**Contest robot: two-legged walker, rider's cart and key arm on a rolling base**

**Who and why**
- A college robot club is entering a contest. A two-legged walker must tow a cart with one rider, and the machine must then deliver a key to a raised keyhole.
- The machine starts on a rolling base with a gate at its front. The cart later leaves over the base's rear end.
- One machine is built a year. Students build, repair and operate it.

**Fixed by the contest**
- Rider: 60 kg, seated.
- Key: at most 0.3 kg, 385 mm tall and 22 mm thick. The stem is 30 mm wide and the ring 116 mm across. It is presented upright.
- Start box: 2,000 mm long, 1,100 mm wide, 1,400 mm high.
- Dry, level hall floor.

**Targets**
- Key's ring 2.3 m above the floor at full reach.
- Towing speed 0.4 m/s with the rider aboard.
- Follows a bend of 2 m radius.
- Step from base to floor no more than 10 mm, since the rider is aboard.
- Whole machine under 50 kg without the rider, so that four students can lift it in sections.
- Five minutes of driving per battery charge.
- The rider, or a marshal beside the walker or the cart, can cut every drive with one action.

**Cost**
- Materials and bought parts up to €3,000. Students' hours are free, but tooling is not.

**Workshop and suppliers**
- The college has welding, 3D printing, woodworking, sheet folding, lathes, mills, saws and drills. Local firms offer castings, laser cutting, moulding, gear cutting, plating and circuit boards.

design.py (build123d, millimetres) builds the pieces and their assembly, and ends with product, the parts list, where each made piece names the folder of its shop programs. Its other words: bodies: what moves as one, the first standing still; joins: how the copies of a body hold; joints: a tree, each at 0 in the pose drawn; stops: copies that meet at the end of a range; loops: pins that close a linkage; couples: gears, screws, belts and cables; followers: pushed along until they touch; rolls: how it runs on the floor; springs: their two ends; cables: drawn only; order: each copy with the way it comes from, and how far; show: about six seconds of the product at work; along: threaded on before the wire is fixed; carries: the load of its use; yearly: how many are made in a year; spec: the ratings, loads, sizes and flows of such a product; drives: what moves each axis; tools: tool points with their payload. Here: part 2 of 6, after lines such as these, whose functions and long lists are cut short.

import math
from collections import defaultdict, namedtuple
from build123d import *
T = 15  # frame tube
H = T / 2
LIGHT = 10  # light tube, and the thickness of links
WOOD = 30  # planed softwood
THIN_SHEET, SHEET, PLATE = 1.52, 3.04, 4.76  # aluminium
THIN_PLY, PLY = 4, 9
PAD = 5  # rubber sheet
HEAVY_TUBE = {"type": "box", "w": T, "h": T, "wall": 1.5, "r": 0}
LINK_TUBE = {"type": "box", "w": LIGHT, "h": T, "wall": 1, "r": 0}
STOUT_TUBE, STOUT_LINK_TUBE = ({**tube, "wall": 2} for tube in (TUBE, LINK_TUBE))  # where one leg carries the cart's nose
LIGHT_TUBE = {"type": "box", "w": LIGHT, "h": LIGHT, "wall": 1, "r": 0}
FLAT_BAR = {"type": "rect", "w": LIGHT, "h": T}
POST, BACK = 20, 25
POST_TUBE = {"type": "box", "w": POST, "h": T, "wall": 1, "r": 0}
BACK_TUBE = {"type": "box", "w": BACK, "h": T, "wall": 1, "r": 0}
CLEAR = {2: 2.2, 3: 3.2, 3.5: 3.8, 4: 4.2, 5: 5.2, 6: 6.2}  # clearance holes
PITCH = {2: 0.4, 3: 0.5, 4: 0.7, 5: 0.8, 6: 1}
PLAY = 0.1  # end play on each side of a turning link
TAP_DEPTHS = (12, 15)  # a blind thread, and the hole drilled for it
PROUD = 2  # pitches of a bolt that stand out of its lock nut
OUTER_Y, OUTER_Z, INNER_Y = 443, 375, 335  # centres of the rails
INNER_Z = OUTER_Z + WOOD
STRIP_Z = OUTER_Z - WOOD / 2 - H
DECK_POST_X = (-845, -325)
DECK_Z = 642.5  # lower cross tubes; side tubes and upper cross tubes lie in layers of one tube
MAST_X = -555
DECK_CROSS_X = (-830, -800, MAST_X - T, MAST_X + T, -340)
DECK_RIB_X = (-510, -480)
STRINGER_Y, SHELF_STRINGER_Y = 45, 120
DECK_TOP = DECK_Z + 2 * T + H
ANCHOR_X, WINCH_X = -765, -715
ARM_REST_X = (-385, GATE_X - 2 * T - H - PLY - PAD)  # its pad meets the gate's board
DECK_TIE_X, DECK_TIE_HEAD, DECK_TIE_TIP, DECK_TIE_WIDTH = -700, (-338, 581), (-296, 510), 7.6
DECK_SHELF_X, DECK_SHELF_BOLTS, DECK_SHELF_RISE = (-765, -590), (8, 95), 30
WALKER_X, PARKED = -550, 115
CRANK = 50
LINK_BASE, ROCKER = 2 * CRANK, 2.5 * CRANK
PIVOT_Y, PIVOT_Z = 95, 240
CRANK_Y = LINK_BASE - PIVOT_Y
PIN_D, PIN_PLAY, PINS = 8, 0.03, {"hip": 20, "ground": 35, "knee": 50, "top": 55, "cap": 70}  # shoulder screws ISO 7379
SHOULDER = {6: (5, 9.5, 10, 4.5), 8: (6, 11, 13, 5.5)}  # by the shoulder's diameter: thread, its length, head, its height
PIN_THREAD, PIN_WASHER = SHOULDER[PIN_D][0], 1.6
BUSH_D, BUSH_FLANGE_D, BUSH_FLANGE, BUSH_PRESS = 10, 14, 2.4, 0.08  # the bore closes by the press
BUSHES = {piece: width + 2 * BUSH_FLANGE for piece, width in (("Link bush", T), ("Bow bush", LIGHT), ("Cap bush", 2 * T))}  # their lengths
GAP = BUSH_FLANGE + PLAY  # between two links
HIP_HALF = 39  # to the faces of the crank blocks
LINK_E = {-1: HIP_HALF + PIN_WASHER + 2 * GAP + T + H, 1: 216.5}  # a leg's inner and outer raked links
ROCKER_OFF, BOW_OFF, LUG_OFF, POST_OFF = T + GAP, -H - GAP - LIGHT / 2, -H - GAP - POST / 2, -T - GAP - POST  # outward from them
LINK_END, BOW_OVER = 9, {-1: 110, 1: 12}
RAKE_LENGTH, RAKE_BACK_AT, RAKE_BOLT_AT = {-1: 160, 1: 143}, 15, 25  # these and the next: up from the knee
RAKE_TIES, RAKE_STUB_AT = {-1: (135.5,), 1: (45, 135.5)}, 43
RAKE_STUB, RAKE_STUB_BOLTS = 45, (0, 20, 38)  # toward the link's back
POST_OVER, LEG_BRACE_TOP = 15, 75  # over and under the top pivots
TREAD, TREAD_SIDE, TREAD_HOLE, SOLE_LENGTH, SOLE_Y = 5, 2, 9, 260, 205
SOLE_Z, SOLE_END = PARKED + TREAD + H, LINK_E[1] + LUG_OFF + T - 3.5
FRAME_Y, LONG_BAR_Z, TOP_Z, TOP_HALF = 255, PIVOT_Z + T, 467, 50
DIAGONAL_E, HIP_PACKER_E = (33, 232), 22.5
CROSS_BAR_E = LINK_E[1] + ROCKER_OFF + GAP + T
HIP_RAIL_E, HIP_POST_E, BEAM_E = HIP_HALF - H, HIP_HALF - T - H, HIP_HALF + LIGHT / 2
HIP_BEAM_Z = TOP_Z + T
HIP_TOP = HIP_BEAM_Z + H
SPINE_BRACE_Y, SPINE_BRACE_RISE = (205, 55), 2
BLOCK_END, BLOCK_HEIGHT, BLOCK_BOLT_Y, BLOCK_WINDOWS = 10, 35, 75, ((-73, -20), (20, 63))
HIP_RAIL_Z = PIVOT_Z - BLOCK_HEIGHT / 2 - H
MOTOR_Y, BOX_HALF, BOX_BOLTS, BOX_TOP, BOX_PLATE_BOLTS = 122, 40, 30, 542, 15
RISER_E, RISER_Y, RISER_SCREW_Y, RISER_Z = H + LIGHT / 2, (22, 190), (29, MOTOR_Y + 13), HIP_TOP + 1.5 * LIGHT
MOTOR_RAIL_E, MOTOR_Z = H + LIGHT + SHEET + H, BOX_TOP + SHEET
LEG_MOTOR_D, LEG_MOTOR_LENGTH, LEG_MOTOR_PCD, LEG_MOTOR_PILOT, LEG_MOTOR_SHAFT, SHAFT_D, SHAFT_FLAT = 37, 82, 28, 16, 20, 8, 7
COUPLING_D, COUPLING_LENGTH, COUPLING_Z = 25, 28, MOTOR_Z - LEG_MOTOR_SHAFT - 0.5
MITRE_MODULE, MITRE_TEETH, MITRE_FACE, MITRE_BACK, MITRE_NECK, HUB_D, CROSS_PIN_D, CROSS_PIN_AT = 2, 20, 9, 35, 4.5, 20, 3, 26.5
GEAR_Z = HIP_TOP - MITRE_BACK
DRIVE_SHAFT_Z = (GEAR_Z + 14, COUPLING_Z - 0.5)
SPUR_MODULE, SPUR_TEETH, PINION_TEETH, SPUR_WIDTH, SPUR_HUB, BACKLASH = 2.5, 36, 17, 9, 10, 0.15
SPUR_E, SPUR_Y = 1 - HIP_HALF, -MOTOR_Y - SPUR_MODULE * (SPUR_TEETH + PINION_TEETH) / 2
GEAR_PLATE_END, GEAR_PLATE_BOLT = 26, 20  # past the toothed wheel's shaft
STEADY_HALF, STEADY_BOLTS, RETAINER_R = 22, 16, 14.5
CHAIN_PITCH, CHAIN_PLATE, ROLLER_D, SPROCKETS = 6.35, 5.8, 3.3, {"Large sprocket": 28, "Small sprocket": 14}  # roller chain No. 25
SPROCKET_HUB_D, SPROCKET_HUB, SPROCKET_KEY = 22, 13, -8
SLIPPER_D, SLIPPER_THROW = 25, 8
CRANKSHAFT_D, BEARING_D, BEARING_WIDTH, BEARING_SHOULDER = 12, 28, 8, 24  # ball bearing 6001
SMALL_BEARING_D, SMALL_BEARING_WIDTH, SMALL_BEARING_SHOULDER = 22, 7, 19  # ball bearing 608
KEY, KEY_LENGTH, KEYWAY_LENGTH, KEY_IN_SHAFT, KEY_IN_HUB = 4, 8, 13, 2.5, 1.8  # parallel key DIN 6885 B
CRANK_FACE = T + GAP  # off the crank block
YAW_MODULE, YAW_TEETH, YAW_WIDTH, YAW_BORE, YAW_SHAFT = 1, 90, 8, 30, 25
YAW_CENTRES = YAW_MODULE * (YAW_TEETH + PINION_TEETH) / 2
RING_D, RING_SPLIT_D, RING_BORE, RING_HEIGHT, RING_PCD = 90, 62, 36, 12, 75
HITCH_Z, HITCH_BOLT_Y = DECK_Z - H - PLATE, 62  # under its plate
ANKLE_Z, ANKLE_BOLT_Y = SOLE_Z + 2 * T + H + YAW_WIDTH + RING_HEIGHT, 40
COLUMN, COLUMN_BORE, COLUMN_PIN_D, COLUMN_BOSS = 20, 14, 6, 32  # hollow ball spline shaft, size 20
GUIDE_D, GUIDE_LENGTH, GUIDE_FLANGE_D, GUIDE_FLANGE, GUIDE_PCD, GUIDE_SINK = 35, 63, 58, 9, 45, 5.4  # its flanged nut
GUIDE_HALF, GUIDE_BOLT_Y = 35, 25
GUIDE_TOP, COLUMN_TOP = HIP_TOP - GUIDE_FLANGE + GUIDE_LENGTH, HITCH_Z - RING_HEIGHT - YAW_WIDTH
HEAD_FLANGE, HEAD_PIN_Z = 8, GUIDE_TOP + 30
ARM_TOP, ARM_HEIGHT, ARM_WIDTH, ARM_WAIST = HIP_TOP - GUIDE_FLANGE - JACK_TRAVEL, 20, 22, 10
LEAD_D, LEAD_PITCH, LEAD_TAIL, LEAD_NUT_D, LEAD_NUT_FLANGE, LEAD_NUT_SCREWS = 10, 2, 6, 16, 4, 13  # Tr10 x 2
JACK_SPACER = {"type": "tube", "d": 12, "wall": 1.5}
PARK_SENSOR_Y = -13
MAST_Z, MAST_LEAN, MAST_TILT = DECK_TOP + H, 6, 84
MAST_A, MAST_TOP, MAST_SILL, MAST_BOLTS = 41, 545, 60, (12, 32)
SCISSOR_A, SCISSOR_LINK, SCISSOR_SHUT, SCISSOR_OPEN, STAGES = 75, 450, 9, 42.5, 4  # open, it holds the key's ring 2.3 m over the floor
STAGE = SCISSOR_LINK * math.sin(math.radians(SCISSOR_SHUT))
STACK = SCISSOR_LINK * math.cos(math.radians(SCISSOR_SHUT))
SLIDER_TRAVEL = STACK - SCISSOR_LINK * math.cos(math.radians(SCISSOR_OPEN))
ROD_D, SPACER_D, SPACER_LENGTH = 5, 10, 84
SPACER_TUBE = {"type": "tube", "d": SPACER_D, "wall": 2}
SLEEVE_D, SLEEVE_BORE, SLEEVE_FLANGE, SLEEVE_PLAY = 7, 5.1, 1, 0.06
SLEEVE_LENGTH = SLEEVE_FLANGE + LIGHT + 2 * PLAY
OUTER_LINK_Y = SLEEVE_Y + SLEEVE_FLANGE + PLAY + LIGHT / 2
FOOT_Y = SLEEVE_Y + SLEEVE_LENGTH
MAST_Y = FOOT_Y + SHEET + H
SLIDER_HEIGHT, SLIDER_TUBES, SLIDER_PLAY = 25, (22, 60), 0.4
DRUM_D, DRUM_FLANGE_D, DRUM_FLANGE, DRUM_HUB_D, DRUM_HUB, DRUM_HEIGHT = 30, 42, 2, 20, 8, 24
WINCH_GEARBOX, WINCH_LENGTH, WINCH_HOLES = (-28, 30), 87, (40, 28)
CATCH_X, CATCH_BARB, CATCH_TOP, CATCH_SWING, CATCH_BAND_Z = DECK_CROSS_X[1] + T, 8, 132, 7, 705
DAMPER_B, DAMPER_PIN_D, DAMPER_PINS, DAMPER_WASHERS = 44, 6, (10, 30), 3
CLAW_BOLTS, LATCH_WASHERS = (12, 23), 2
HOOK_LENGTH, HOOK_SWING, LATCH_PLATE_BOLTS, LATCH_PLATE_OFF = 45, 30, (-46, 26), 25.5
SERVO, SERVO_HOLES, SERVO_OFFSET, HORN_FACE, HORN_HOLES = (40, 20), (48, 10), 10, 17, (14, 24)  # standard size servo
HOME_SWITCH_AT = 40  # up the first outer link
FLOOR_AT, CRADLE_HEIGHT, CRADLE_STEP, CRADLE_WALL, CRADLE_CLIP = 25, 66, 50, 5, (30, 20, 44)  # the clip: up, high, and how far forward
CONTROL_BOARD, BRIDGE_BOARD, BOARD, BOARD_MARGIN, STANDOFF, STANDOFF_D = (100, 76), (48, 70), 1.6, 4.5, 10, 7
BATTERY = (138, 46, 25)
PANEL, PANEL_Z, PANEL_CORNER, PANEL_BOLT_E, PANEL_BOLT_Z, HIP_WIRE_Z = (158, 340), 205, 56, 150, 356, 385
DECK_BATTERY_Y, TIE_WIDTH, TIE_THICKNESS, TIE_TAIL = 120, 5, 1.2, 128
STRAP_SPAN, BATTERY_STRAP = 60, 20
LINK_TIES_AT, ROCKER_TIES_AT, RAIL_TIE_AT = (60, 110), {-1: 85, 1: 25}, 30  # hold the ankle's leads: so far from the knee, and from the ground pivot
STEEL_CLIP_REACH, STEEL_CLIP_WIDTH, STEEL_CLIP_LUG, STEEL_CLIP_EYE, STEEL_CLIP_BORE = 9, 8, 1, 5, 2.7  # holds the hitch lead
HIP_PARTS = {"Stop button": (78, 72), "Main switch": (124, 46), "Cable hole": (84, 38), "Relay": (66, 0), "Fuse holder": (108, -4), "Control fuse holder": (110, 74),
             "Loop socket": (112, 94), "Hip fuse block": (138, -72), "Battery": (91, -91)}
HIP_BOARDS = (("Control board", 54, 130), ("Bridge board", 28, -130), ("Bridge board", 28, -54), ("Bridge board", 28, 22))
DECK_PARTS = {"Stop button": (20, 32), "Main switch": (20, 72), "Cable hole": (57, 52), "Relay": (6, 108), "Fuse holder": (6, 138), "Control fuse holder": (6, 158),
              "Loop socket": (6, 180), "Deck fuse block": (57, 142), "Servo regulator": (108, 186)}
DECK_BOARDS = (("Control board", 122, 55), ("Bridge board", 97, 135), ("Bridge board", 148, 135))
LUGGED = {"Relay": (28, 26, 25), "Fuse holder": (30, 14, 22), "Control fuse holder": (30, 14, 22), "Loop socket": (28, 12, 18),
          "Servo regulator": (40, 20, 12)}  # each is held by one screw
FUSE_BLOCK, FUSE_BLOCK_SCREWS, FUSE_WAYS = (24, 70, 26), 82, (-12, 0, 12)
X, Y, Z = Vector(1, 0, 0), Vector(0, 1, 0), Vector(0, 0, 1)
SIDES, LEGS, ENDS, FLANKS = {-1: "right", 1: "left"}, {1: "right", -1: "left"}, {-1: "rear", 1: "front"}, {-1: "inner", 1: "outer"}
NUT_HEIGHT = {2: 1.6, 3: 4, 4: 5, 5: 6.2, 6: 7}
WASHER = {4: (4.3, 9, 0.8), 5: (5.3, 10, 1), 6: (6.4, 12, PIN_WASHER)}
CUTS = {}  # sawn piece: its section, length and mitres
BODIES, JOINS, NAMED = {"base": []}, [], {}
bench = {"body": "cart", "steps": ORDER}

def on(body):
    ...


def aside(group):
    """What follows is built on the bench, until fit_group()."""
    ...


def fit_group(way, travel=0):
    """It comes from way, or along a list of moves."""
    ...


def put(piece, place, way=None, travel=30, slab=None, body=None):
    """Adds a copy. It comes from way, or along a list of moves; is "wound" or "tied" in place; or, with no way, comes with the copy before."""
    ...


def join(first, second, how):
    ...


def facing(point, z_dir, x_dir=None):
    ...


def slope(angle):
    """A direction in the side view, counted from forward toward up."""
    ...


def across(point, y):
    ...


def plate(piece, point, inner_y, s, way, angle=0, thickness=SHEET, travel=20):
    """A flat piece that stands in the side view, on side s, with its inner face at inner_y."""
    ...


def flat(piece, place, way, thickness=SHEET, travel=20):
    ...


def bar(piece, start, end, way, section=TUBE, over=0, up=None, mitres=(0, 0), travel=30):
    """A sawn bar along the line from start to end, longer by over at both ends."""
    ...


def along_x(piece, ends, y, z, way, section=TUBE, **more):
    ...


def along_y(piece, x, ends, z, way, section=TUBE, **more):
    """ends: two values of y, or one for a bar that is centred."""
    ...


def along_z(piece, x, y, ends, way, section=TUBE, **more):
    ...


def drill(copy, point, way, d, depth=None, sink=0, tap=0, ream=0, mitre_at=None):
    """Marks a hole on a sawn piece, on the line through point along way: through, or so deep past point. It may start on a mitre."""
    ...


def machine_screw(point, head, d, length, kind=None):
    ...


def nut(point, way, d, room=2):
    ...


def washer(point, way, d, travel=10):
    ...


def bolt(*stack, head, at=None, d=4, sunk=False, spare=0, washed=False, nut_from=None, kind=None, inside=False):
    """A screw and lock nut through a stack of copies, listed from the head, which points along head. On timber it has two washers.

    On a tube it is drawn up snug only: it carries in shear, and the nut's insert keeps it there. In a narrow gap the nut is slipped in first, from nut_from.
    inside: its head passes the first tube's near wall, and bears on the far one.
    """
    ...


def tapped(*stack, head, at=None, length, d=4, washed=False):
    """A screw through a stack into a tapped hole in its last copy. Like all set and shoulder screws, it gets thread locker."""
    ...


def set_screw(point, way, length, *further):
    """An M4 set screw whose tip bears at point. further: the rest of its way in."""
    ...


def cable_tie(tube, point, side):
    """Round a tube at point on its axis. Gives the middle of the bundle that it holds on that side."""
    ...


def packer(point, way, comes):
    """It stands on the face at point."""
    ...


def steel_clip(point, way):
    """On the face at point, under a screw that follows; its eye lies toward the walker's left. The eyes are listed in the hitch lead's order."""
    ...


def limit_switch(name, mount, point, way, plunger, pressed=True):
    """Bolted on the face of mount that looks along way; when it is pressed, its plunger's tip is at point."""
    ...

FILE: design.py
# ---- The deck, which stands on the inner rails and carries hitch and arm
def lay_deck(inner):
    edge_y, sills, posts = INNER_Y + WOOD / 2 + T, {}, {}
    for s in SIDES:
        sills[s] = [along_x("Deck sill", (DECK_POST_X[0] - H, DECK_POST_X[1] + H), s * (INNER_Y + k * H), DECK_Z - T, Z) for k in (1, -1)]
        for x in DECK_POST_X:
            posts[s, x] = out, inside = [along_z("Deck post", x, s * (INNER_Y + k * (T + H)), (STRIP_Z + WOOD - H, DECK_Z + H), Z) for k in (1, -1)]
            for between in ([inner[s]], NAMED["under", s], sills[s]):
                bolt(inside, *between[::-1], out, head=-Y * s)
            way = X if x == DECK_POST_X[0] else -X
            clamp = along_y("Deck clamp", x + way.X * T, (s * (INNER_Y - 2 * T), s * edge_y), INNER_Z + WOOD / 2 + H, Z)
            for post in (out, inside):
                bolt(post, clamp, head=-way)
    names = ("Deck rear tube", "Catch tube", "Deck mid tube", "Deck mid tube", "Deck front tube")
    cross = [along_y(name, x, edge_y, DECK_Z, Z) for name, x in zip(names, DECK_CROSS_X)]
    ends = (DECK_CROSS_X[1] - H, DECK_CROSS_X[4] + H)
    sides = {s: along_x("Deck side tube", ends, s * (INNER_Y + H), DECK_Z + T, Z) for s in SIDES}
    stringers = {s: along_x(f"Deck stringer {side}", ends, s * STRINGER_Y, DECK_Z + T, Z) for s, side in SIDES.items()}
    shelf_stringer = along_x("Shelf stringer", (ends[0], MAST_X - H), SHELF_STRINGER_Y + 2 * T, DECK_Z + T, Z)
    mast_tubes = [along_y("Mast cross tube", x, edge_y, DECK_Z + 2 * T, Z) for x in DECK_CROSS_X[2:4]]
    ribs = {s: [along_y("Deck rib", x, (s * (STRINGER_Y - H), s * (edge_y - T)), DECK_Z + 2 * T, Z) for x in DECK_RIB_X] for s in SIDES}
    rest = along_x("Arm rest", ARM_REST_X, -STRINGER_Y, DECK_Z + 2 * T, Z)
    for s in SIDES:
        bolt(cross[0], sills[s][0], head=Z)
        bolt(posts[s, DECK_POST_X[0]][0], cross[0], head=-X, nut_from=Z)
        bolt(posts[s, DECK_POST_X[1]][0], cross[4], head=X)
        for tube in (cross[1], cross[4]):
            bolt(sides[s], tube, sills[s][0], head=Z)
        for upper, lower in zip(mast_tubes, cross[2:4]):
            bolt(upper, sides[s], lower, sills[s][0], head=Z)
            bolt(lower, stringers[s], upper, head=-Z)  # its head lies in a hole of the hitch plate
        clasp = along_z("Deck clasp", MAST_X, s * (edge_y - H), (DECK_Z - 2 * T, DECK_TOP), Y * s)
        bolt(clasp, sides[s], head=Y * s)
        for rib in ribs[s]:
            bolt(rib, sides[s], head=Z, nut_from=Y * s)
            bolt(rib, stringers[s], head=Z)
        bolt(stringers[s], cross[1], head=Z)
    bolt(stringers[1], cross[4], head=Z)
    bolt(rest, stringers[-1], cross[4], head=Z, at=(DECK_CROSS_X[4], -STRINGER_Y, 0))
    bolt(rest, stringers[-1], head=Z, at=(ARM_REST_X[0] + LIGHT, -STRINGER_Y, 0))
    bolt(shelf_stringer, cross[1], head=Z)
    bolt(mast_tubes[0], shelf_stringer, cross[2], head=Z)
    join(put("Deck tie", facing((DECK_TIE_X, 0, 0), X, Y), "tied"), sides[-1], "tie")
    NAMED["seat ties"] = [*(cable_tie(cross[0], Vector(DECK_CROSS_X[0], s * SHELF_STRINGER_Y, DECK_Z), -Z) for s in (1, -1)),
                          cable_tie(posts[-1, DECK_POST_X[0]][1], Vector(DECK_POST_X[0], T + H - INNER_Y, DECK_TIE_TIP[1]), -X)]
    NAMED.update(catch_tube=cross[1], mid_tubes=cross[2:4], front_tube=cross[4], mast_tubes=mast_tubes, rest=rest, stringers=stringers,
                 shelf_tubes=(shelf_stringer, sides[1]))


# ---- The walker. k is the leg's side, s the end, and i a leg's inner or outer flank
def walker(e, y, z):
    return Vector(WALKER_X + e, y, z)


def lane(point, e):
    """A point of the linkage, moved along its pivot to e."""
    return walker(e, point.Y, point.Z)


def flank(k, i, off=0):
    """e, so far outward from the raked links of a flank."""
    return k * (LINK_E[i] + i * off)


def crank_pin(k):
    return walker(0, CRANK_Y, PIVOT_Z + k * CRANK)


def linkage(k, s):
    """Ground pivot, knee and top pivot. Both feet are down, the right one at the rear end of its step."""
    ground = walker(0, -PIVOT_Y, PIVOT_Z)
    chord = crank_pin(k) - ground
    knee = ground + chord / 2 + X.cross(chord).normalized() * math.sqrt(ROCKER**2 - chord.length**2 / 4)
    return [point + Y * (s + 1) * PIVOT_Y for point in (ground, knee, knee * 2 - crank_pin(k))]


def on_rake(k, s, along, back, e):
    """A point so far up a raked link from its knee, and so far toward its back."""
    _, knee, top = linkage(k, s)
    run = (top - knee).normalized()
    return lane(knee, e) + run * along + run.cross(X) * back


def leg_body(k, kind, s=0, i=0):
    return " ".join(filter(None, (LEGS[k], FLANKS.get(i), ENDS.get(s), kind)))


def polar(radius, angle):
    return Vector(radius * math.cos(math.radians(angle)), radius * math.sin(math.radians(angle)))


def square(half):
    return [Vector(i * half, j * half) for i in (-1, 1) for j in (-1, 1)]


def shoulder_screw(point, head, body, length, d=PIN_D):
    """Its shoulder ends at point."""
    return put(f"Shoulder screw {d}x{length}", facing(point + head * length, head), head, length + 12, body=body)


def hip_pin(point, head, body, way):
    """A shoulder screw in the tapped face at point, on a hardened washer that spreads its load over the aluminium."""
    shoulder_screw(put("Seat washer", facing(point, head), way, 15, body=body).at(z=PIN_WASHER), head, body, PINS["hip"])


def pin_nut(point, way, body):
    """Washer and nut are drawn up on a pin's shoulder, and leave the links their end play."""
    on(body)
    nut(washer(point, way, PIN_THREAD, 12), way, PIN_THREAD, 4)


def bush(piece, links, point, way):
    """An acetal bush whose flange bears on the first link's face at point; way runs into the links. Its nose stands out as far as its flange."""
    for link in links:
        drill(link, point, way, BUSH_D, ream=BUSH_D)
    join(put(piece, facing(point - way * BUSH_FLANGE, way), -way, BUSHES[piece]), links[0], "press")


def key(point, out, way):
    """A key in a 12 mm shaft, at point on its axis, that stands out along out. Gives the middle of its back."""
    put("Parallel key", facing(point + out * (CRANKSHAFT_D / 2 - KEY_IN_SHAFT), out, X), way, KEY_LENGTH + 3)
    return point + out * (CRANKSHAFT_D / 2 - KEY_IN_SHAFT + KEY)


def bearing(size, point, way, housing, body):
    """A ball bearing whose outer face is at point; way runs into its housing. Gives the inner ring."""
    join(put(f"Bearing {size} outer ring", facing(point, way), -way, 10), housing, "press")
    return put(f"Bearing {size} inner ring", facing(point, way), body=body)


def cross_pin(d, length, point, way, *held):
    pin = put(f"Dowel {d}x{length}", facing(point - way * length / 2, way), way, length + 2)
    for copy in held:
        join(pin, copy, "press")


def sprocket(piece, centre):
    back = key(centre + X * SPROCKET_KEY, Z, Z)
    NAMED[piece] = put(piece, facing(centre, X, Z), X, 75)
    set_screw(back, Z, 4)


def sprocket_radius(piece):
    return CHAIN_PITCH / 2 / math.sin(math.pi / SPROCKETS[piece])


def photo_sensor(name, point, *stack):
    """Its lug is bolted at point."""
    NAMED[name] = put(name.capitalize(), facing(point, Z, -Y), Z, slab=((-99, -99, 0), (99, 99, 4)))
    bolt(NAMED[name], *stack, head=Z, at=point)


def lay_crankcase():
    """The crankshaft in its two blocks, which also hold the inner ground pivots, on the spine's rails."""
    centre, blocks, rails = walker(0, CRANK_Y, PIVOT_Z), {}, {}
    on("leg crank")
    shaft = put("Crankshaft", facing(centre, X, Z), Z)
    sprocket("Large sprocket", centre)
    on("hip")
    for k in LEGS:
        face = lane(centre, k * HIP_HALF)
        blocks[k] = put("Crank block", facing(face, X * k, Y), X * k, 40, slab=((-999, -BLOCK_HEIGHT / 2, -T), (999, BLOCK_HEIGHT / 2, 0)))
        join(bearing(6001, face, -X * k, blocks[k], "leg crank"), shaft, "press")
        rails[k] = along_y("Hip rail", WALKER_X + k * HIP_RAIL_E, FRAME_Y - H, HIP_RAIL_Z, -Z, STOUT_TUBE)
        for s in ENDS:
            point = walker(k * HIP_RAIL_E, s * BLOCK_BOLT_Y, PIVOT_Z + BLOCK_HEIGHT / 2)
            if k > 0 and s > 0:  # it sees the rocker stand upright, once a turn
                photo_sensor("phase sensor", point, blocks[k], rails[k])
            else:
                bolt(blocks[k], rails[k], head=Z, at=point)
    return rails


def lay_end_frame(s, rails):
    """An A-frame: a long bar, two short ones stacked at the top, and the diagonals between them, on two posts. Gives its top bar."""
    out, y, posts = Y * s, s * FRAME_Y, {}
    for k in LEGS:
        posts[k] = along_z(f"Hip {ENDS[s]} post", WALKER_X + k * HIP_POST_E, y - s * T, (HIP_RAIL_Z - H, TOP_Z + H), Z)
        bolt(rails[k], posts[k], head=X * k, d=3, nut_from=out)
    levels = ((f"Hip {ENDS[s]} long bar", CROSS_BAR_E + H, LONG_BAR_Z), ("Hip second bar", TOP_HALF, TOP_Z - 2 * T), ("Hip top bar", TOP_HALF, TOP_Z))
    long_bar, second, top = bars = [along_x(piece, (WALKER_X - half, WALKER_X + half), y, z, out) for piece, half, z in levels]
    for k in LEGS:
        for tube in bars[s > 0:]:  # the front long bar's bolts come with the panel
            bolt(tube, posts[k], head=out)
        block = along_y("Hip packer", WALKER_X + k * HIP_PACKER_E, (y - H, y + H), TOP_Z - T, out, LINK_TUBE)
        bolt(top, block, second, head=Z)
        ends = [walker(k * e, y + s * T, z) for e, z in zip(DIAGONAL_E, (TOP_Z, LONG_BAR_Z))]
        diagonal = bar("Hip diagonal", *ends, out, over=H)
        for tube in (top, long_bar):
            bolt(diagonal, tube, head=out)
    NAMED["end frame", s] = posts, long_bar
    return top


def lay_gear_case():
    """Two plates with two shafts: mitre gear and pinion on one, toothed wheel and sprocket on the other. Gives the plates."""
    first, second, plates = walker(0, -MOTOR_Y, GEAR_Z), walker(0, SPUR_Y, GEAR_Z), {}
    aside("gear case")
    on("pinion shaft")
    shafts = {608: put("Pinion shaft", facing(first, X, Z), Z)}
    for piece, start, pin_at in (("Spur pinion", SPUR_E, SPUR_E + SPUR_WIDTH + SPUR_HUB / 2), ("Mitre gear", 0, CROSS_PIN_AT)):
        NAMED[piece] = put(piece, facing(lane(first, start), X, Z), X if pin_at > 0 else -X, 50)
        cross_pin(CROSS_PIN_D, HUB_D, lane(first, pin_at), Z, shafts[608], NAMED[piece])
    put("Mitre spacer", facing(lane(first, MITRE_BACK), X), X, 20)
    on("wheel shaft")
    shafts[6001] = put("Wheel shaft", facing(second, X, Z), Z)
    sprocket("Small sprocket", second)
    back = key(lane(second, SPUR_E + SPUR_WIDTH + SPUR_HUB / 2), Z, Z)
    NAMED["Toothed wheel"] = put("Toothed wheel", facing(lane(second, SPUR_E), X, Z), -X, 35)
    set_screw(back, Z, 6)
    on("hip")
    half = HIP_BEAM_Z - H - GEAR_Z
    for k in LEGS:
        e = k * (HIP_HALF + LIGHT)
        plates[k] = put("Gear plate", facing(lane(second, e), X * k, Y), X * k, 15, slab=((-999, -half, -LIGHT), (999, half, 0)))
        for size, centre, body in ((608, first, "pinion shaft"), (6001, second, "wheel shaft")):
            join(bearing(size, lane(centre, e), -X * k, plates[k], body), shafts[size], "press")
    fit_group(-Z, 60)
    return plates

def lay_spine_braces(rails, beams):
    """They lead the hitch's load from the beams down to the rails. The chain's slipper is clamped between the rear pair."""
    e, large, small = HIP_HALF - T - LIGHT / 2, walker(0, CRANK_Y, PIVOT_Z), walker(0, SPUR_Y, GEAR_Z)
    for s, end in ENDS.items():
        foot, top = (walker(0, s * y, z) for y, z in zip(SPINE_BRACE_Y, (HIP_RAIL_Z, HIP_BEAM_Z + SPINE_BRACE_RISE)))
        run, braces = (top - foot).normalized(), {}
        for k in LEGS:
            braces[k] = bar(f"Spine {end} brace", lane(foot, k * e), lane(top, k * e), [-X * k * 8, -run * 40], LINK_TUBE, over=H, up=run.cross(X))
            bolt(rails[k], braces[k], head=X * k)
            middle = lane(top, k * (HIP_HALF - H))
            block = bar("Spine packer", middle - run * H, middle + run * H, Z, up=run.cross(X), travel=20)
            bolt(beams[k], block, braces[k], head=X * k, at=top, d=3, inside=True)  # the legs' top pins pass close by the beam
        tie = cable_tie(braces[1], lane(foot + run * (HIP_WIRE_Z + T - foot.Z) / run.Z, e), X)
        NAMED.setdefault("brace ties", []).append((tie - run * T, tie + run * T))
        if s < 0:
            radii, span = [sprocket_radius(piece) for piece in SPROCKETS], small - large
            below = span.normalized().rotate(Axis.X, math.degrees(math.acos((radii[0] - radii[1]) / span.length)))  # square to the chain's lower run
            reach = radii[0] + (CHAIN_PLATE + SLIPPER_D) / 2 + PLAY - SLIPPER_THROW
            point = foot + run * (reach - (foot - large).dot(below)) / run.dot(below)
            centre = point + below * SLIPPER_THROW  # turned right back, as for a new chain
            slipper = bar("Chain slipper", lane(centre, LIGHT / 2 - e), lane(centre, e - LIGHT / 2), below, {"type": "round", "d": SLIPPER_D})
            bolt(braces[1], slipper, braces[-1], head=X, at=point)
    # The chain is laid on open, and closed by its connecting link
    put("Chain", facing(large, X, Z), "wound")


def lay_column(beams):
    """The hitch's column slides in a ball spline nut under the guide block. Its arm takes the jack's nut, and is the stop at the end of the travel."""
    foot = walker(0, 0, ARM_TOP - ARM_HEIGHT)
    aside("column")
    on("hip")
    block = flat("Guide block", Pos(walker(0, 0, HIP_TOP)), Z, LIGHT)
    put("Hitch guide", facing(walker(0, 0, HIP_TOP), -Z, X), -Z, 130)
    column = put("Hitch column", Pos(foot), body="column")
    for spot in square(GUIDE_PCD / math.sqrt(8)):
        machine_screw(walker(0, 0, HIP_TOP - GUIDE_FLANGE + GUIDE_SINK) + spot, -Z, 5, 12, "Cap screw")
    on("column")
    cross_pin(COLUMN_PIN_D, COLUMN_BOSS, foot + Z * ARM_HEIGHT / 2, X, column, put("Jack arm", facing(foot, Z, Y), -Z, ARM_HEIGHT + 2))
    fit_group(Z, 160)
    on("hip")
    for k in LEGS:
        for s in ENDS:
            bolt(block, beams[k], head=Z, at=walker(k * BEAM_E, s * GUIDE_BOLT_Y, 0))
    return block, column


def lay_upright_shaft(s):
    """The rear one carries a mitre gear; the front one is the jack's screw. Each turns in a steady across the beams. Gives steady and coupling."""
    body, point = "drive shaft" if s < 0 else "lead screw", walker(0, s * MOTOR_Y, HIP_TOP)
    aside(body)
    on("hip")
    steady = flat("Shaft steady", facing(point, Z, X * s), Z, LIGHT)
    ring = bearing(608, point, Z, steady, body)
    for k in LEGS:
        machine_screw(washer(point + X * k * RETAINER_R, -Z, 4), -Z, 4, 10)
    on(body)
    if s < 0:
        turn = polar(1, 180 / MITRE_TEETH)
        shaft = put("Drive shaft", facing(walker(0, point.Y, DRIVE_SHAFT_Z[0]), Z, turn), Z, 60)
        NAMED["upright mitre"] = put("Mitre gear", facing(point - Z * MITRE_BACK, Z, turn), -Z, 30)
        cross_pin(CROSS_PIN_D, HUB_D, point + Z * (CROSS_PIN_AT - MITRE_BACK), turn, shaft, NAMED["upright mitre"])
    else:
        shaft = put("Lead screw", Pos(point), -Z, 40)
        put("Lead nut", facing(walker(0, point.Y, ARM_TOP), Z, Y), body="column")
        along_z("Jack spacer", point.X, point.Y, (HIP_TOP + SMALL_BEARING_WIDTH, COUPLING_Z - COUPLING_LENGTH / 2), Z, JACK_SPACER)
    join(ring, shaft, "press")
    coupling = put("Coupling", facing(walker(0, point.Y, COUPLING_Z - COUPLING_LENGTH / 2), Z, Y * s), Z, 20)
    join(coupling, shaft, "clamp")
    fit_group(Z, 40)
    if s > 0:
        on("column")
        for j in ENDS:  # the nut's screws also take two clips, which keep the hitch lead off the thread
            clip = steel_clip(walker(0, point.Y + j * LEAD_NUT_SCREWS, ARM_TOP - ARM_HEIGHT), -Z)
            machine_screw(clip.at(z=STEEL_CLIP_LUG), -Z, 4, 25, "Cap screw")
    on("hip")
    return steady, coupling


def lay_motor_boxes(block, steadies):
    """Two light risers lie on each steady; cheeks on them carry two tubes, and on these stands a motor's plate."""
    cheeks, rails = {}, {}
    for s, (steady, _) in steadies.items():
        risers = {}
        for k in LEGS:
            risers[k] = along_y("Motor riser", WALKER_X + k * RISER_E, tuple(s * y for y in RISER_Y), RISER_Z, X * k, LIGHT_TUBE, travel=8)
            for y, under in zip(RISER_SCREW_Y, (block, steady)):
                tapped(risers[k], under, head=Z, at=walker(k * RISER_E, s * y, 0), length=20)
        shoe = along_x("Riser shoe", (WALKER_X - H - LIGHT, WALKER_X + H + LIGHT), s * (RISER_Y[1] - LIGHT / 2), RISER_Z - LIGHT, Y * s, LIGHT_TUBE)
        if s > 0:  # the hitch lead's loop hangs from here, above the jack arm's highest place
            clip = steel_clip(walker(0, RISER_Y[1], RISER_Z - LIGHT), Y)
            bolt(clip, shoe, head=Y, at=clip.at())
        for k in LEGS:
            bolt(risers[k], shoe, head=Z, d=3)
            cheeks[k, s] = flat("Motor cheek", facing(walker(k * (H + LIGHT) - SHEET * (k < 0), s * MOTOR_Y, BOX_TOP), X, Y), X * k, travel=LIGHT)
        for j in ENDS:
            point = walker(-H, s * MOTOR_Y + j * BOX_BOLTS, RISER_Z)
            packer(point, X, Z)
            bolt(cheeks[1, s], risers[1], risers[-1], cheeks[-1, s], head=X, at=point)
    for k in LEGS:
        rails[k] = along_y(f"Motor rail {LEGS[k]}", WALKER_X + k * MOTOR_RAIL_E, MOTOR_Y + BOX_HALF, BOX_TOP - H, X * k)
        for s in ENDS:
            for j in ENDS:
                bolt(rails[k], cheeks[k, s], head=X * k, at=(0, s * MOTOR_Y + j * BOX_BOLTS, BOX_TOP - H))
    for s, name, body in ((-1, "leg", "drive shaft"), (1, "jack", "lead screw")):
        face = walker(0, s * MOTOR_Y, MOTOR_Z)
        aside(f"{name} motor")
        mount = flat("Motor plate", Pos(face - Z * SHEET), Z)
        NAMED[f"{name} motor"] = put(f"{name.title()} motor", Pos(face), Z), put(f"{name.title()} motor shaft", Pos(face), body=body)
        join(steadies[s][1], NAMED[f"{name} motor"][1], "clamp")
        for spot in square(LEG_MOTOR_PCD / math.sqrt(8)):
            machine_screw(face + spot - Z * SHEET, -Z, 3, 8)
        fit_group(Z, 25)
        for k in LEGS:
            for j in ENDS:
                bolt(mount, rails[k], head=Z, at=face + Vector(k * MOTOR_RAIL_E, j * BOX_PLATE_BOLTS))
    photo_sensor("park sensor", walker(MOTOR_RAIL_E, PARK_SENSOR_Y, BOX_TOP), rails[1])  # it sees the column's head


def lay_yaw(name, point, way, turning):
    """A gearmotor on a plate, and under it a slewing ring with a gear. point is under the plate; the pinion lies along way. Gives the plate."""
    mount = flat(f"{name.title()} plate", facing(point, Z, way), Z, PLATE)
    drive = facing(mount.at(YAW_CENTRES, 0, PLATE), -Z, X if way == X else -way)
    NAMED[name] = put("Yaw motor", drive, Z), put("Yaw motor shaft", drive, body=f"{name} pinion")
    for hole in winch_holes():
        machine_screw(mount.at(YAW_CENTRES + hole.X, hole.Y), -Z, 4, 12, "Countersunk screw")
    put("Slewing ring outer", facing(point, -Z, X + Y), -Z)
    put("Slewing ring inner", facing(point, -Z, X), body=turning)
    for spot in square(RING_PCD / math.sqrt(8)):
        machine_screw(point + spot + Z * PLATE, Z, 4, 12, "Countersunk screw")
    pinion = put("Yaw pinion", drive * Pos(0, 0, PLATE + RING_HEIGHT), -Z, 15, body=f"{name} pinion")
    join(pinion, NAMED[name][1], "glue")
    on(turning)
    NAMED[name, "gears"] = [pinion.name, put("Yaw wheel", Pos(point - Z * (RING_HEIGHT + YAW_WIDTH)), -Z).name]
    return mount


def lay_hitch(column):
    """The steering unit, on top of the column. Its plate is bolted under the deck when the cart is on."""
    aside("hitch")
    on("cart")
    NAMED["hitch plate"] = lay_yaw("hitch", walker(0, 0, HITCH_Z), X, "column")
    head = put("Column head", Pos(walker(0, 0, GUIDE_TOP)), -Z)
    for spot in square(GUIDE_PCD / math.sqrt(8)):
        machine_screw(walker(0, 0, COLUMN_TOP - HEAD_FLANGE) + spot, -Z, 5, 25, "Cap screw")
    fit_group(Z, 75)
    join(head, column, "press")
    cross_pin(COLUMN_PIN_D, COLUMN_BOSS, walker(0, 0, HEAD_PIN_Z), X, column, head)


def lay_hip():
    rails = NAMED["hip rails"] = lay_crankcase()
    tops = [lay_end_frame(s, rails) for s in ENDS]
    beams = {k: along_y("Hip beam", WALKER_X + k * BEAM_E, FRAME_Y + H, HIP_BEAM_Z, Z, LINK_TUBE) for k in LEGS}
    for k in LEGS:
        for top in tops:
            bolt(beams[k], top, head=Z, nut_from=X * k)
    plates = lay_gear_case()
    lay_spine_braces(rails, beams)
    block, column = lay_column(beams)
    steadies = {s: lay_upright_shaft(s) for s in ENDS}
    for k in LEGS:
        bolt(beams[k], plates[k], head=Z, at=walker(k * BEAM_E, SPUR_Y - GEAR_PLATE_BOLT, 0))
        for s, (steady, _) in steadies.items():
            for j in ENDS:
                bolt(steady, beams[k], *[plates[k]] * (s < 0), head=Z, at=walker(k * BEAM_E, s * MOTOR_Y + j * STEADY_BOLTS, 0))
    lay_motor_boxes(block, steadies)
    lay_hitch(column)


def lay_rake(k, i, s):
    """A raked link: a tube on the pivots, and a wider one on its back. The inner rear one runs on to the crank; the outer rear one carries horn and stubs."""
    _, knee, top = linkage(k, s)
    out, driven, horned = X * k * i, (i, s) == (-1, -1), (i, s) == (1, -1)
    spot = lambda along, back=0, off=0: on_rake(k, s, along, back, flank(k, i, off))
    run, back, kind = spot(1) - spot(0), spot(0, 1) - spot(0), "Driven" if driven else ENDS[s].title()
    on(leg_body(k, "links", s))
    link = bar(f"{kind} rake link", spot(-LINK_END - ROCKER * driven), spot(RAKE_LENGTH[s]), Z, STOUT_TUBE if driven else HEAVY_TUBE, up=X)
    spine = bar(f"{kind} rake back", *(spot(along, H + BACK / 2) for along in (RAKE_BACK_AT, RAKE_LENGTH[s])), back, BACK_TUBE, up=X)
    NAMED["rake", k, i, s] = spine, link
    drill(link, knee, X, PIN_D, ream=PIN_D)
    if s < 0:
        bolt(spine, link, head=back, at=spot(RAKE_BOLT_AT))
    stack = [link]
    if horned:
        horn = flat("Rake horn", facing(spot(0, 0, H + THIN_SHEET * (k < 0)), X, run), out, THIN_SHEET)
        for piece, along in (("Rake stub", RAKE_STUB_AT), ("Rake cap", ROCKER)):
            stub = bar(piece, *(spot(along, end, T + THIN_SHEET) for end in (-H, RAKE_STUB)), out, up=X)
            for at, under in zip(RAKE_STUB_BOLTS, ([link], [spine], [])):
                if along != ROCKER or under == [spine]:
                    bolt(stub, horn, *under, head=out, at=spot(along, at))
        stack.append(stub)
    bush("Cap bush" if horned else "Link bush", stack, lane(top, flank(k, i, -H)), out)
    if driven:
        bush("Link bush", [link], lane(crank_pin(k), flank(k, i, -H)), out)


def lay_flank(k, i):
    """Two raked links on two rockers, and the bow bar from knee to knee."""
    out, e = X * k * i, flank(k, i, ROCKER_OFF)
    for s in ENDS:
        ground, knee, _ = linkage(k, s)
        lay_rake(k, i, s)
        on(leg_body(k, "rocker", s, i))
        NAMED["rocker", k, i, s] = rocker = bar("Rocker", lane(ground, e), lane(knee, e), out, HEAVY_TUBE, over=LINK_END, up=X)
        for point in (ground, knee):
            bush("Link bush", [rocker], lane(point, flank(k, i, ROCKER_OFF + H)), -out)
    on(leg_body(k, "bow", 0, i))
    knees = {s: linkage(k, s)[1] for s in ENDS}
    bow = along_y("Bow bar", WALKER_X + flank(k, i, BOW_OFF), tuple(knees[s].Y + s * BOW_OVER[s] for s in ENDS), knees[1].Z, -out, LINK_TUBE)
    for knee in knees.values():
        bush("Bow bush", [bow], lane(knee, flank(k, i, BOW_OFF - LIGHT / 2)), out)
    for s, knee in knees.items():
        point = lane(knee, flank(k, i, ROCKER_OFF + H + GAP))
        shoulder_screw(point, -out, leg_body(k, "links", s), PINS["knee"])
        pin_nut(point, out, leg_body(k, "links", s))


def top_pin(k, i, s):
    """Where its shoulder ends, inside the leg."""
    return lane(linkage(k, s)[2], flank(k, i, POST_OFF - H))


def lay_foot(k, middle):
    """Two bar soles under the toe bars; they reach past the walker's middle, so that it stands on one foot. The treads are glued on over the screws' heads."""
    tube = HEAVY_TUBE if k > 0 else STOUT_TUBE  # the left ones overhang the ankle
    toes = [along_y(f"Toe bar {LEGS[k]}", WALKER_X + flank(k, i, POST_OFF + T), (middle - SOLE_Y - T, middle + SOLE_Y + T), SOLE_Z + T, -Z, tube) for i in FLANKS]
    for s in ENDS:
        end = walker(k * SOLE_END, middle + s * SOLE_Y, SOLE_Z)
        sole = bar("Sole", end, end - X * k * SOLE_LENGTH, -Z, BACK_TUBE, up=Z)
        for toe in toes:
            bolt(sole, toe, head=-Z)
        join(put("Tread", facing(end, Z, -X * k), -Z), sole, "glue")
    return toes


def tread_holes():
    return [SOLE_END - flank(1, i, POST_OFF + T) for i in FLANKS]


def lay_tower(k):
    """A leg: four posts that hang on the top pivots, tied and braced. The right one stands on its toe bars, the left one on the ankle."""
    tops, body = {s: linkage(k, s)[2] for s in ENDS}, leg_body(k, "leg")
    middle, top_z, posts = (tops[-1].Y + tops[1].Y) / 2, tops[1].Z, {}
    low_z = SOLE_Z + T if k > 0 else ANKLE_Z + PLATE + H
    reach = lambda off: [WALKER_X + flank(k, i, off) for i in FLANKS]
    aside(body)
    on(body)
    if k > 0:
        sills = lay_foot(k, middle)
    else:
        axis = NAMED["ankle axis"] = Vector(sum(reach(0)) / 2, middle, ANKLE_Z)
        mount = lay_yaw("ankle", axis, Y, "left foot")
        half = GUIDE_PCD / math.sqrt(8)
        bearers = [along_x("Foot bearer", reach(POST_OFF + T + H), middle + s * half, SOLE_Z + 2 * T, -Z, STOUT_TUBE) for s in ENDS]
        for spot in square(half):
            point, bearer = Vector(axis.X, middle, SOLE_Z + T + H) + spot, bearers[spot.Y > 0]
            drill(bearer, point, Z, CLEAR[5])
            machine_screw(washer(point, -Z, 5), -Z, 5, 35, "Cap screw")
        for toe in lay_foot(k, middle):
            for bearer in bearers:
                bolt(toe, bearer, head=-Z)
        on(body)
        sills = [along_y("Ankle sill", x, (tops[-1].Y - POST / 2 - T, tops[1].Y + POST / 2 + T), low_z, Z, STOUT_LINK_TUBE) for x in reach(POST_OFF + H + LIGHT / 2)]
        for sill in sills:
            for s in ENDS:
                bolt(sill, mount, head=Z, at=(sill.at().X, middle + s * ANKLE_BOLT_Y, 0))
    for i, sill in zip(FLANKS, sills):
        out = X * k * i
        for s, top in tops.items():
            posts[i, s] = along_z(f"Leg {ENDS[s]} post {LEGS[k]}", WALKER_X + flank(k, i, POST_OFF), top.Y, (low_z - H - T * (k > 0), top_z + POST_OVER), Z, POST_TUBE)
            drill(posts[i, s], top, X, PIN_D, ream=PIN_D)
        ends = [walker(flank(k, i, POST_OFF - H - LIGHT / 2), tops[s].Y, z) for s, z in zip(ENDS, (low_z, top_z - LEG_BRACE_TOP))]
        brace = bar(f"Leg brace {LEGS[k]}", *ends, -out, LIGHT_TUBE, over=7, up=X, travel=15)
        rail = along_y("Leg rail", WALKER_X + flank(k, i, POST_OFF + H + LIGHT / 2), (tops[-1].Y - POST / 2, tops[1].Y + POST / 2), top_z - 2 * T, out, LINK_TUBE)
        bolt(sill, posts[i, -1], brace, head=out)
        bolt(sill, posts[i, 1], head=out)
        bolt(posts[i, 1], brace, head=out)
        for s in ENDS:
            bolt(rail, posts[i, s], head=out)
    for s, top in tops.items():
        out, y = Y * s, top.Y + s * (POST / 2 + H)
        ties = [(along_x("Leg top bar", reach(-H - GAP), y, top_z - T, out), out), (along_x("Leg tie", reach(POST_OFF + H + LIGHT), y, low_z + T, out), out)]
        if k > 0:
            ties.append((along_x("Leg tie", reach(POST_OFF + H + LIGHT), 2 * top.Y - y, low_z - T, -out), -out))
        for i in FLANKS:
            for tie, way in ties:
                bolt(tie, posts[i, s], head=way)
            lug = along_y("Leg lug", WALKER_X + flank(k, i, LUG_OFF), (top.Y - s * POST / 2, y + s * H), top_z, Z, POST_TUBE)
            drill(lug, top, X, PIN_D, ream=PIN_D)
            bolt(lug, ties[0][0], head=Z)
    fit_group(X * k, 60)
    NAMED["posts", k] = posts


def lay_leg(k):
    """From the hip outward: the inner flank with its crank, the tower, the outer flank, and the cross bar that holds its ground pivots."""
    out, body, centre = X * k, leg_body(k, "leg"), walker(0, CRANK_Y, PIVOT_Z)
    on("leg crank")
    put("Crank spacer", facing(lane(centre, k * HIP_HALF), out), out, 20)
    back = key(lane(centre, k * (HIP_HALF + CRANK_FACE - LIGHT / 2)), -Z * k, out)
    aside(leg_body(k, "flank", 0, -1))
    lay_flank(k, -1)
    put("Crank", facing(lane(centre, k * (HIP_HALF + CRANK_FACE - LIGHT)), out, Z * k), -out, 15, body="leg crank")
    hip_pin(lane(crank_pin(k), k * (HIP_HALF + CRANK_FACE)), out, "leg crank", Y)
    for s in ENDS:
        shoulder_screw(top_pin(k, -1, s), -out, body, PINS["top"])
    fit_group(out, 40)
    on("leg crank")
    set_screw(back, -Z * k, 6, Y * CRANK, out * 150)
    for s in ENDS:
        hip_pin(lane(linkage(k, s)[0], k * HIP_HALF), out, "hip", Y * s)
    lay_tower(k)
    for s in ENDS:
        pin_nut(top_pin(k, -1, s), out, body)
    aside(leg_body(k, "flank", 0, 1))
    lay_flank(k, 1)
    grounds = [lane(linkage(k, s)[0], k * (CROSS_BAR_E + H)) for s in ENDS]
    for point in grounds:
        shoulder_screw(point, -out, "hip", PINS["ground"])
    fit_group(out, 40)
    for s in ENDS:
        shoulder_screw(top_pin(k, 1, s), out, body, PINS["cap" if s < 0 else "top"])
        pin_nut(top_pin(k, 1, s), -out, body)
        on(leg_body(k, "links", s))
        for along in RAKE_TIES[s]:
            ends = [on_rake(k, s, along, H + BACK + LIGHT / 2, flank(k, i, H)) for i in FLANKS]
            run = on_rake(k, s, 1, 0, 0) - on_rake(k, s, 0, 0, 0)
            tie = bar("Rake tie", *ends, run.cross(X), LINK_TUBE, up=run, travel=10)
            for i in FLANKS:
                bolt(tie, *NAMED["rake", k, i, s], head=run.cross(X))
    on("hip")
    cross = along_y("Hip cross bar", WALKER_X + k * CROSS_BAR_E, FRAME_Y + H, PIVOT_Z, out)
    for s, point in zip(ENDS, grounds):
        drill(cross, point, X, PIN_D, ream=PIN_D)
        bolt(NAMED["end frame", s][1], cross, head=Z)
        pin_nut(point, out, "hip")


def on_shelf(shelf, spot, up=0):
    return shelf.frame.location * Pos(*tuple(spot)[:2], PLY + up)


def board(piece, shelf, x, y):
    """A circuit board on four standoffs."""
    way, holes = shelf.frame.z_dir, [Vector(x, y) + hole for hole in board_holes(CONTROL_BOARD if piece == "Control board" else BRIDGE_BOARD)]
    for hole in holes:
        put("Standoff", on_shelf(shelf, hole), way, 12)
    NAMED.setdefault((bench["body"], piece), []).append(put(piece, on_shelf(shelf, (x, y), STANDOFF), way))
    for hole in holes:
        put("Tapping screw 2.9x19", on_shelf(shelf, hole, STANDOFF + BOARD), way, 21)


def board_holes(size):
    return [Vector(i * (size[0] / 2 - BOARD_MARGIN), j * (size[1] / 2 - BOARD_MARGIN)) for i in (-1, 1) for j in (-1, 1)]


def switchgear(shelf, spots):
    """Stop button, main switch, relay, fuses and the socket of the stop loop."""
    up = shelf.frame.z_dir
    for piece, spot in spots.items():
        if piece in ("Cable hole", "Battery"):
            continue
        way = -up if piece == "Main switch" else up
        NAMED[bench["body"], piece] = put(piece, on_shelf(shelf, spot), way, 35)
        for hole in lugs(piece):
            put("Tapping screw 3.5x9.5", on_shelf(shelf, Vector(spot) + hole, 2), up, 12)
        if not lugs(piece):
            put("Panel nut", facing(shelf.at(*spot, PLY * (way != up)), -way), -way, 28)


def lugs(piece):
    return [Y * k * FUSE_BLOCK_SCREWS / 2 for k in (-1, 1)] if piece.endswith("fuse block") else [Vector()] * (piece in LUGGED)


def lay_hip_panel():
    """The walker's electrics stand on its front frame. Cable ties hold every lead clear of shafts, gears and links."""
    posts, long_bar = NAMED["end frame", 1]
    aside("hip panel")
    NAMED["hip panel"] = panel = flat("Hip panel", facing(walker(0, FRAME_Y + H, PANEL_Z), Y, Z), Y, PLY)
    switchgear(panel, HIP_PARTS)
    NAMED["hip", "Battery"] = battery = put("Battery", facing(panel.at(*HIP_PARTS["Battery"], PLY), Y, X), Y)
    for k in (-1, 1):
        strap = put("Battery strap", facing(battery.at(k * STRAP_SPAN / 2), -X, Z), "tied")
        for held in (battery, panel):
            join(strap, held, "tie")
        stop = battery.at(k * (BATTERY[0] + STANDOFF_D) / 2)
        put("Standoff", facing(stop, Y), Y, 12)
        put("Tapping screw 2.9x19", facing(stop + Y * STANDOFF, Y), Y, 21)
    fit_group(Y, 40)
    for k, post in posts.items():
        point = walker(k * HIP_POST_E, FRAME_Y - H, PANEL_BOLT_Z)
        packer(point, Y, Z)
        bolt(panel, post, head=Y, at=point)
        bolt(panel, long_bar, post, head=Y)
        bolt(panel, long_bar, head=Y, at=walker(k * PANEL_BOLT_E, 0, LONG_BAR_Z))
    for piece, x, y in HIP_BOARDS:
        board(piece, panel, x, y)
    for k, post in posts.items():
        NAMED["post ties", k] = {j: cable_tie(post, walker(k * HIP_POST_E, FRAME_Y - T, HIP_WIRE_Z + dz), -X * k) for j, dz in ((1, 35), (-1, -65))}
    NAMED["rail tie"] = cable_tie(NAMED["hip rails"][-1], walker(-HIP_RAIL_E, PIVOT_Y + RAIL_TIE_AT, HIP_RAIL_Z), -X)
    on(leg_body(-1, "rocker", 1, -1))
    rocker, rake, post = NAMED["rocker", -1, -1, 1], NAMED["rake", -1, -1, 1], NAMED["posts", -1][-1, 1]
    for side, along in ROCKER_TIES_AT.items():
        cable_tie(rocker, rocker.at(LINK_END + along), rocker.frame.y_dir * side)
    on(leg_body(-1, "links", 1))
    for along in LINK_TIES_AT:
        tie = put("Rake cable tie", facing(on_rake(-1, 1, along, BACK / 2, flank(-1, -1)), rake[0].frame.x_dir, X), "tied")
        for tube in rake:
            join(tie, tube, "tie")
    on("left leg")
    NAMED["leg ties"] = [cable_tie(post, post.at(along), -Y) for along in (90, 190)]


def lay_walker():
    lay_hip()
    for k in LEGS:
        lay_leg(k)
    lay_hip_panel()


# ---- The arm
MAST_FORWARD, MAST_UP = slope(MAST_LEAN), slope(90 + MAST_LEAN)
HOLDER_ANGLE = MAST_LEAN - SCISSOR_SHUT
HOLDER_FORWARD, HOLDER_UP = slope(HOLDER_ANGLE), slope(90 + HOLDER_ANGLE)  # square to, and along, the outer links
CATCH_Y, CATCH_STEM = MAST_Y + T, 12
LATCH_Y = OUTER_LINK_Y + LIGHT + SHEET + NUT_HEIGHT[5] + LATCH_WASHERS * WASHER[5][2] + SLEEVE_FLANGE + PLAY
HOLDER_Y = SPACER_LENGTH / 2 - SLEEVE_FLANGE - PLAY - LIGHT / 2
DAMPER_Y = MAST_Y - H + DAMPER_PINS[1] - DAMPER_PINS[0] / 2


def mast(a, b, y=0):
    return Vector(MAST_X, y, MAST_Z) + MAST_FORWARD * a + MAST_UP * b


def pivot(column, height, y=0):
    """A scissor pivot: columns count from the mast; height is 0 at the bottom and 1 at the top."""
    return mast(SCISSOR_A + column * STAGE, height * STACK, y)


def holder(forward, up, y=0):
    return pivot(STAGES, 0, y) + HOLDER_FORWARD * forward + HOLDER_UP * up


def on_link(along, forward=0, y=0, stage=1):
    """A point on an outer link, from its bottom pivot."""
    return pivot(stage - 1, 0, y) + HOLDER_UP * along + HOLDER_FORWARD * forward


def outer_link(stage, s):
    return f"outer link {stage} {SIDES[s]}"


def rod_ends(point, face_y, body, washed=True):
    """An M5 rod through a pivot, with lock nuts on the faces at face_y."""
    on(body)
    seat_y = face_y + WASHER[5][2] * washed
    length = 5 * math.ceil(2 * (seat_y + NUT_HEIGHT[5] + PROUD * PITCH[5]) / 5)
    put(f"Threaded rod M5x{length}", facing(across(point, length / 2), Y), Y, length)
    for s in SIDES:
        face = across(point, s * face_y)
        nut(washer(face, Y * s, 5) if washed else face, Y * s, 5, 5)


def sleeve(point, out, way, body=None):
    """A flanged sleeve whose flange bears at point; it points along out."""
    put("Pivot sleeve", facing(point, out), way, SLEEVE_LENGTH + 1, body=body)


def spacer(piece, point, reach, way):
    return along_y(piece, point.X, reach, point.Z, way, SPACER_TUBE)


def servo(name, mount, point, way, case, horn, body):
    """A servo in the window of mount. Its output points along way, its case along case and its horn along horn."""
    unit = put("Servo", facing(point, way, case), way, 30, slab=((-99, -99, 0), (99, 99, 2.5)))
    NAMED[name] = unit, put("Servo horn", facing(point, way, horn), body=body)
    for hole in servo_holes():
        bolt(mount, unit, head=-way, at=unit.at(hole.X, hole.Y), d=3)


def servo_holes():
    return [Vector(SERVO_OFFSET + i * SERVO_HOLES[0] / 2, j * SERVO_HOLES[1] / 2) for i in (-1, 1) for j in (-1, 1)]


def eye_bolt(tube, point, way):
    """Its nut is brought round the tube. Gives the middle of the eye."""
    drill(tube, point, way, CLEAR[4])
    eye = put("Eye bolt", facing(point + way * H, way, Y), way, 25)
    put("Lock nut M4", facing(point - way * H, -way), [-way * LIGHT, Y.cross(way) * 2 * LIGHT, way * 100])
    return eye.at(0, 0, 7)


def rest_pad(post):
    """Glued on the far end of a tube."""
    pad = put("Rest pad", facing(post.at(CUTS[post.piece].length), post.frame.x_dir, post.frame.z_dir), post.frame.x_dir)
    join(pad, post, "glue")
    return pad.name

def lay_deck_gear():
    """Catches, latch, winch and the arm's electrics."""
    on("cart")
    rest, stringers = NAMED["rest"], NAMED["stringers"]
    for s, side in SIDES.items():
        ends = (DECK_Z - H, MAST_Z + MAST_A - H - PAD)
        posts = [along_z("Catch post", CATCH_X, s * y, ends, X) for y in (MAST_Y, CATCH_Y + CATCH_STEM / 2 + 9 + H)]
        for post in posts:
            bolt(post, NAMED["catch_tube"], head=X, nut_from=Z)
            rest_pad(post)
        point = Vector(CATCH_X - H, s * CATCH_Y, DECK_Z)
        drill(NAMED["catch_tube"], point, X, CLEAR[4])
        aside(f"catch {side}")
        face = point + X * (NUT_HEIGHT[4] + PLAY)
        NAMED["catch", s] = put("Mast catch", facing(face + X * SHEET * (s < 0), X * s, Y * s), X, body=f"catch {side}"), posts
        machine_screw(face + X * (SHEET + PLAY), X, 4, 30)
        nut(point + X * NUT_HEIGHT[4], -X, 4, 23)
        fit_group(X, 25)
        nut(point - X * T, -X, 4, 3)
    limit_switch("mast switch", posts[0], Vector(CATCH_X + H, MAST_Y, ends[1] + PAD), X, Z, pressed=False)  # the mast is down
    NAMED["anchor"] = anchor = along_y("Anchor bar", ANCHOR_X, (-STRINGER_Y - H, DAMPER_Y - DAMPER_PINS[0] / 2), DECK_TOP - H, Z, FLAT_BAR)
    for stringer in stringers.values():
        bolt(anchor, stringer, head=Z, nut_from=-Z)
    NAMED["strap foot"] = eye_bolt(anchor, Vector(ANCHOR_X, 0, DECK_TOP - H), Z)
    floor = holder(FLOOR_AT, -T)
    post = along_z("Arm rest post", floor.X, -STRINGER_Y - T, (DECK_TOP - T, round(floor.Z - H - PAD, 1)), -Y)
    bolt(post, rest, head=-Y)
    NAMED.update(arm_pad=rest_pad(post), gate_pad=rest_pad(rest))

    aside("latch servo")
    mount = plate("Latch servo plate", HOOK_AXIS, -LATCH_SERVO_Y, -1, Y)
    servo("latch servo", mount, across(HOOK_AXIS, LATCH_SERVO_Y), Y, -X, MAST_UP, "mast latch")
    fit_group(-Z, 30)
    for x in LATCH_PLATE_BOLTS:
        point = Vector(HOOK_AXIS.X + x, 0, DECK_TOP - H)
        spacer("Servo spacer", point, (H - STRINGER_Y, LATCH_SERVO_Y - SHEET), -Z)
        bolt(rest, mount, head=-Y, at=point)

    mount = lay_winch()
    for s in SIDES:
        for k in (-1, 1):
            bolt(mount, stringers[s], head=Z, at=(WINCH_X + k * WINCH_HOLES[0] / 2, s * STRINGER_Y, 0))

    near, far = NAMED["shelf_tubes"]
    aside("deck shelf")
    NAMED["deck shelf"] = shelf = flat("Deck shelf", Pos(DECK_SHELF_X[0], near.at().Y - H, DECK_TOP - T + DECK_SHELF_RISE), Z, PLY)
    switchgear(shelf, DECK_PARTS)
    for piece, x, y in DECK_BOARDS:
        board(piece, shelf, x, y)
    fit_group(Z, 60)
    for spot in deck_shelf_bolts():
        point = shelf.at(spot.X, spot.Y)
        along_z("Shelf leg", point.X, point.Y, (point.Z - DECK_SHELF_RISE, point.Z), -Y if spot.Y < T else Y, SPACER_TUBE, travel=15)
        bolt(shelf, near if spot.Y < T else far, head=Z, at=point, nut_from=-Z if spot.Y < T else Y)
    NAMED["cart", "Battery"] = battery = put("Battery", facing((DECK_CROSS_X[4], DECK_BATTERY_Y, DECK_Z - H - BATTERY[2]), Z, Y), -Z)
    tie = put("Deck battery tie", facing(battery.at(), Y, -X), "tied")
    join(tie, battery, "tie")
    join(tie, NAMED["front_tube"], "tie")


def lay_winch():
    """A worm gearmotor under a plate, with a drum on its shaft. Gives the plate."""
    place = Pos(WINCH_X, 0, DECK_TOP - T)
    aside("winch")
    mount = flat("Winch plate", place, Z)
    NAMED["winch"] = put("Winch motor", place, -Z), put("Winch shaft", place, body="winch drum")
    for hole in winch_holes():
        machine_screw(mount.at(hole.X, hole.Y, SHEET), Z, 4, 10)
    on("winch drum")
    put("Winch drum", place * Pos(0, 0, SHEET + 1), Z)
    set_screw(mount.at(SHAFT_FLAT - SHAFT_D / 2, 0, SHEET + 1 + DRUM_HUB / 2), X, 6)
    fit_group(Z, 60)
    on("cart")
    return mount


def winch_holes():
    return [Vector(i * WINCH_HOLES[0] / 2, j * WINCH_HOLES[1] / 2) for i in (-1, 1) for j in (-1, 1)]


def deck_shelf_bolts():
    far = INNER_Y + H - (SHELF_STRINGER_Y + 2 * T - H)
    return [Vector(x, y) for x in DECK_SHELF_BOLTS for y in (H, far)]


def lay_mast():
    on("mast")
    tubes = {}
    for s in SIDES:
        tubes[s] = bar("Mast tube", mast(MAST_A, -H + 3, s * MAST_Y), mast(MAST_A, MAST_TOP, s * MAST_Y), MAST_UP)
        foot = plate("Mast foot", mast(0, 0), FOOT_Y, s, MAST_UP, MAST_LEAN)
        for b in MAST_BOLTS:
            bolt(foot, tubes[s], head=-Y * s, at=mast(MAST_A, b))
    limit_switch("home switch", foot, on_link(HOME_SWITCH_AT, -H, FOOT_Y), -Y, HOLDER_FORWARD)  # the scissor is shut
    hinge = mast(0, 0)
    spacer("Hinge spacer", hinge, FOOT_Y, Z)
    for s in SIDES:
        sleeve(across(hinge, s * (FOOT_Y + SHEET)), Y * s, Y * s, "mast")
        on("cart")
        y = s * (FOOT_Y + SHEET + SLEEVE_FLANGE + PLAY + LIGHT / 2)
        block = along_x("Hinge block", (MAST_X - T - H, MAST_X + T + H), y, MAST_Z, Y * s, FLAT_BAR, travel=15)
        drill(block, hinge, Y, SLEEVE_D, ream=SLEEVE_D)
        for tube, way in zip(NAMED["mast_tubes"], (-X, X)):
            bolt(block, tube, head=Z, nut_from=way)
    rod_ends(hinge, FOOT_Y + SHEET + SLEEVE_LENGTH, "mast")
    on("slider")
    blocks = {s: flat("Slider", facing(mast(MAST_A, STACK - s * SLIDER_HEIGHT / 2, s * MAST_Y), MAST_UP * s, MAST_FORWARD), MAST_UP, SLIDER_HEIGHT, 130)
              for s in SIDES}
    reach, b = MAST_Y + 2 * T, STACK + SLIDER_HEIGHT / 2 + H
    cross = [bar("Slider tube", mast(a, b, -reach), mast(a, b, reach), MAST_UP, up=MAST_UP) for a in SLIDER_TUBES]
    for s in SIDES:
        y = s * (reach - H)
        tie = bar("Slider tie", mast(SLIDER_TUBES[0], b - T, y), mast(SLIDER_TUBES[1], b - T, y), Y * s, over=H)
        for a, tube in zip(SLIDER_TUBES, cross):
            bolt(blocks[s], tube, head=-MAST_UP, at=mast(a, b, s * MAST_Y))
            bolt(tube, tie, head=MAST_UP)
    on("mast")
    for s in SIDES:
        NAMED["slider stops"] = [bolt(tubes[s], head=Y * s, at=mast(MAST_A, b)) for b in (STACK - SLIDER_TRAVEL - SLIDER_HEIGHT / 2 - 4.05, STACK + SLIDER_HEIGHT / 2 + 4.05)]
    for name, b, reach in (("Mast sill", MAST_SILL, MAST_Y + H), ("Mast head", MAST_TOP - H, MAST_Y + T + H)):
        head = bar(name, mast(MAST_A - T, b, -reach), mast(MAST_A - T, b, reach), -MAST_FORWARD, up=MAST_UP)
        for s in SIDES:
            bolt(head, tubes[s], head=-MAST_FORWARD)
    NAMED["strap head"] = eye_bolt(head, mast(MAST_A - T, MAST_TOP - H), -MAST_FORWARD)
    lay_damper(tubes[1])


def lay_damper(tube):
    """Lets the mast down in about a second. It stands on the left, between the anchor bar and the mast tube."""
    rear, front = DAMPER_EYES
    run, (short, long) = (front - rear).normalized(), DAMPER_PINS
    put("Damper barrel", facing(rear, Y, run), Y, body="damper barrel")
    put("Damper rod", facing(front, Y, run), body="damper rod")
    thread = SHOULDER[DAMPER_PIN_D][0]
    for d, depth in zip((thread, thread - PITCH[thread]), TAP_DEPTHS):
        drill(NAMED["anchor"], rear - Y * short / 2, -Y, d, depth)
    shoulder_screw(rear - Y * short / 2, Y, "cart", short, DAMPER_PIN_D)
    drill(tube, front, Y, DAMPER_PIN_D + PLAY)
    face = across(front, MAST_Y + H)
    for _ in range(DAMPER_WASHERS):
        face = put(f"Washer M{DAMPER_PIN_D}", facing(face, Y), MAST_FORWARD, 20).at(z=WASHER[DAMPER_PIN_D][2])
    shoulder_screw(across(front, MAST_Y - H), Y, "mast", long, DAMPER_PIN_D)
    nut(across(front, MAST_Y - H), -Y, thread, 5)
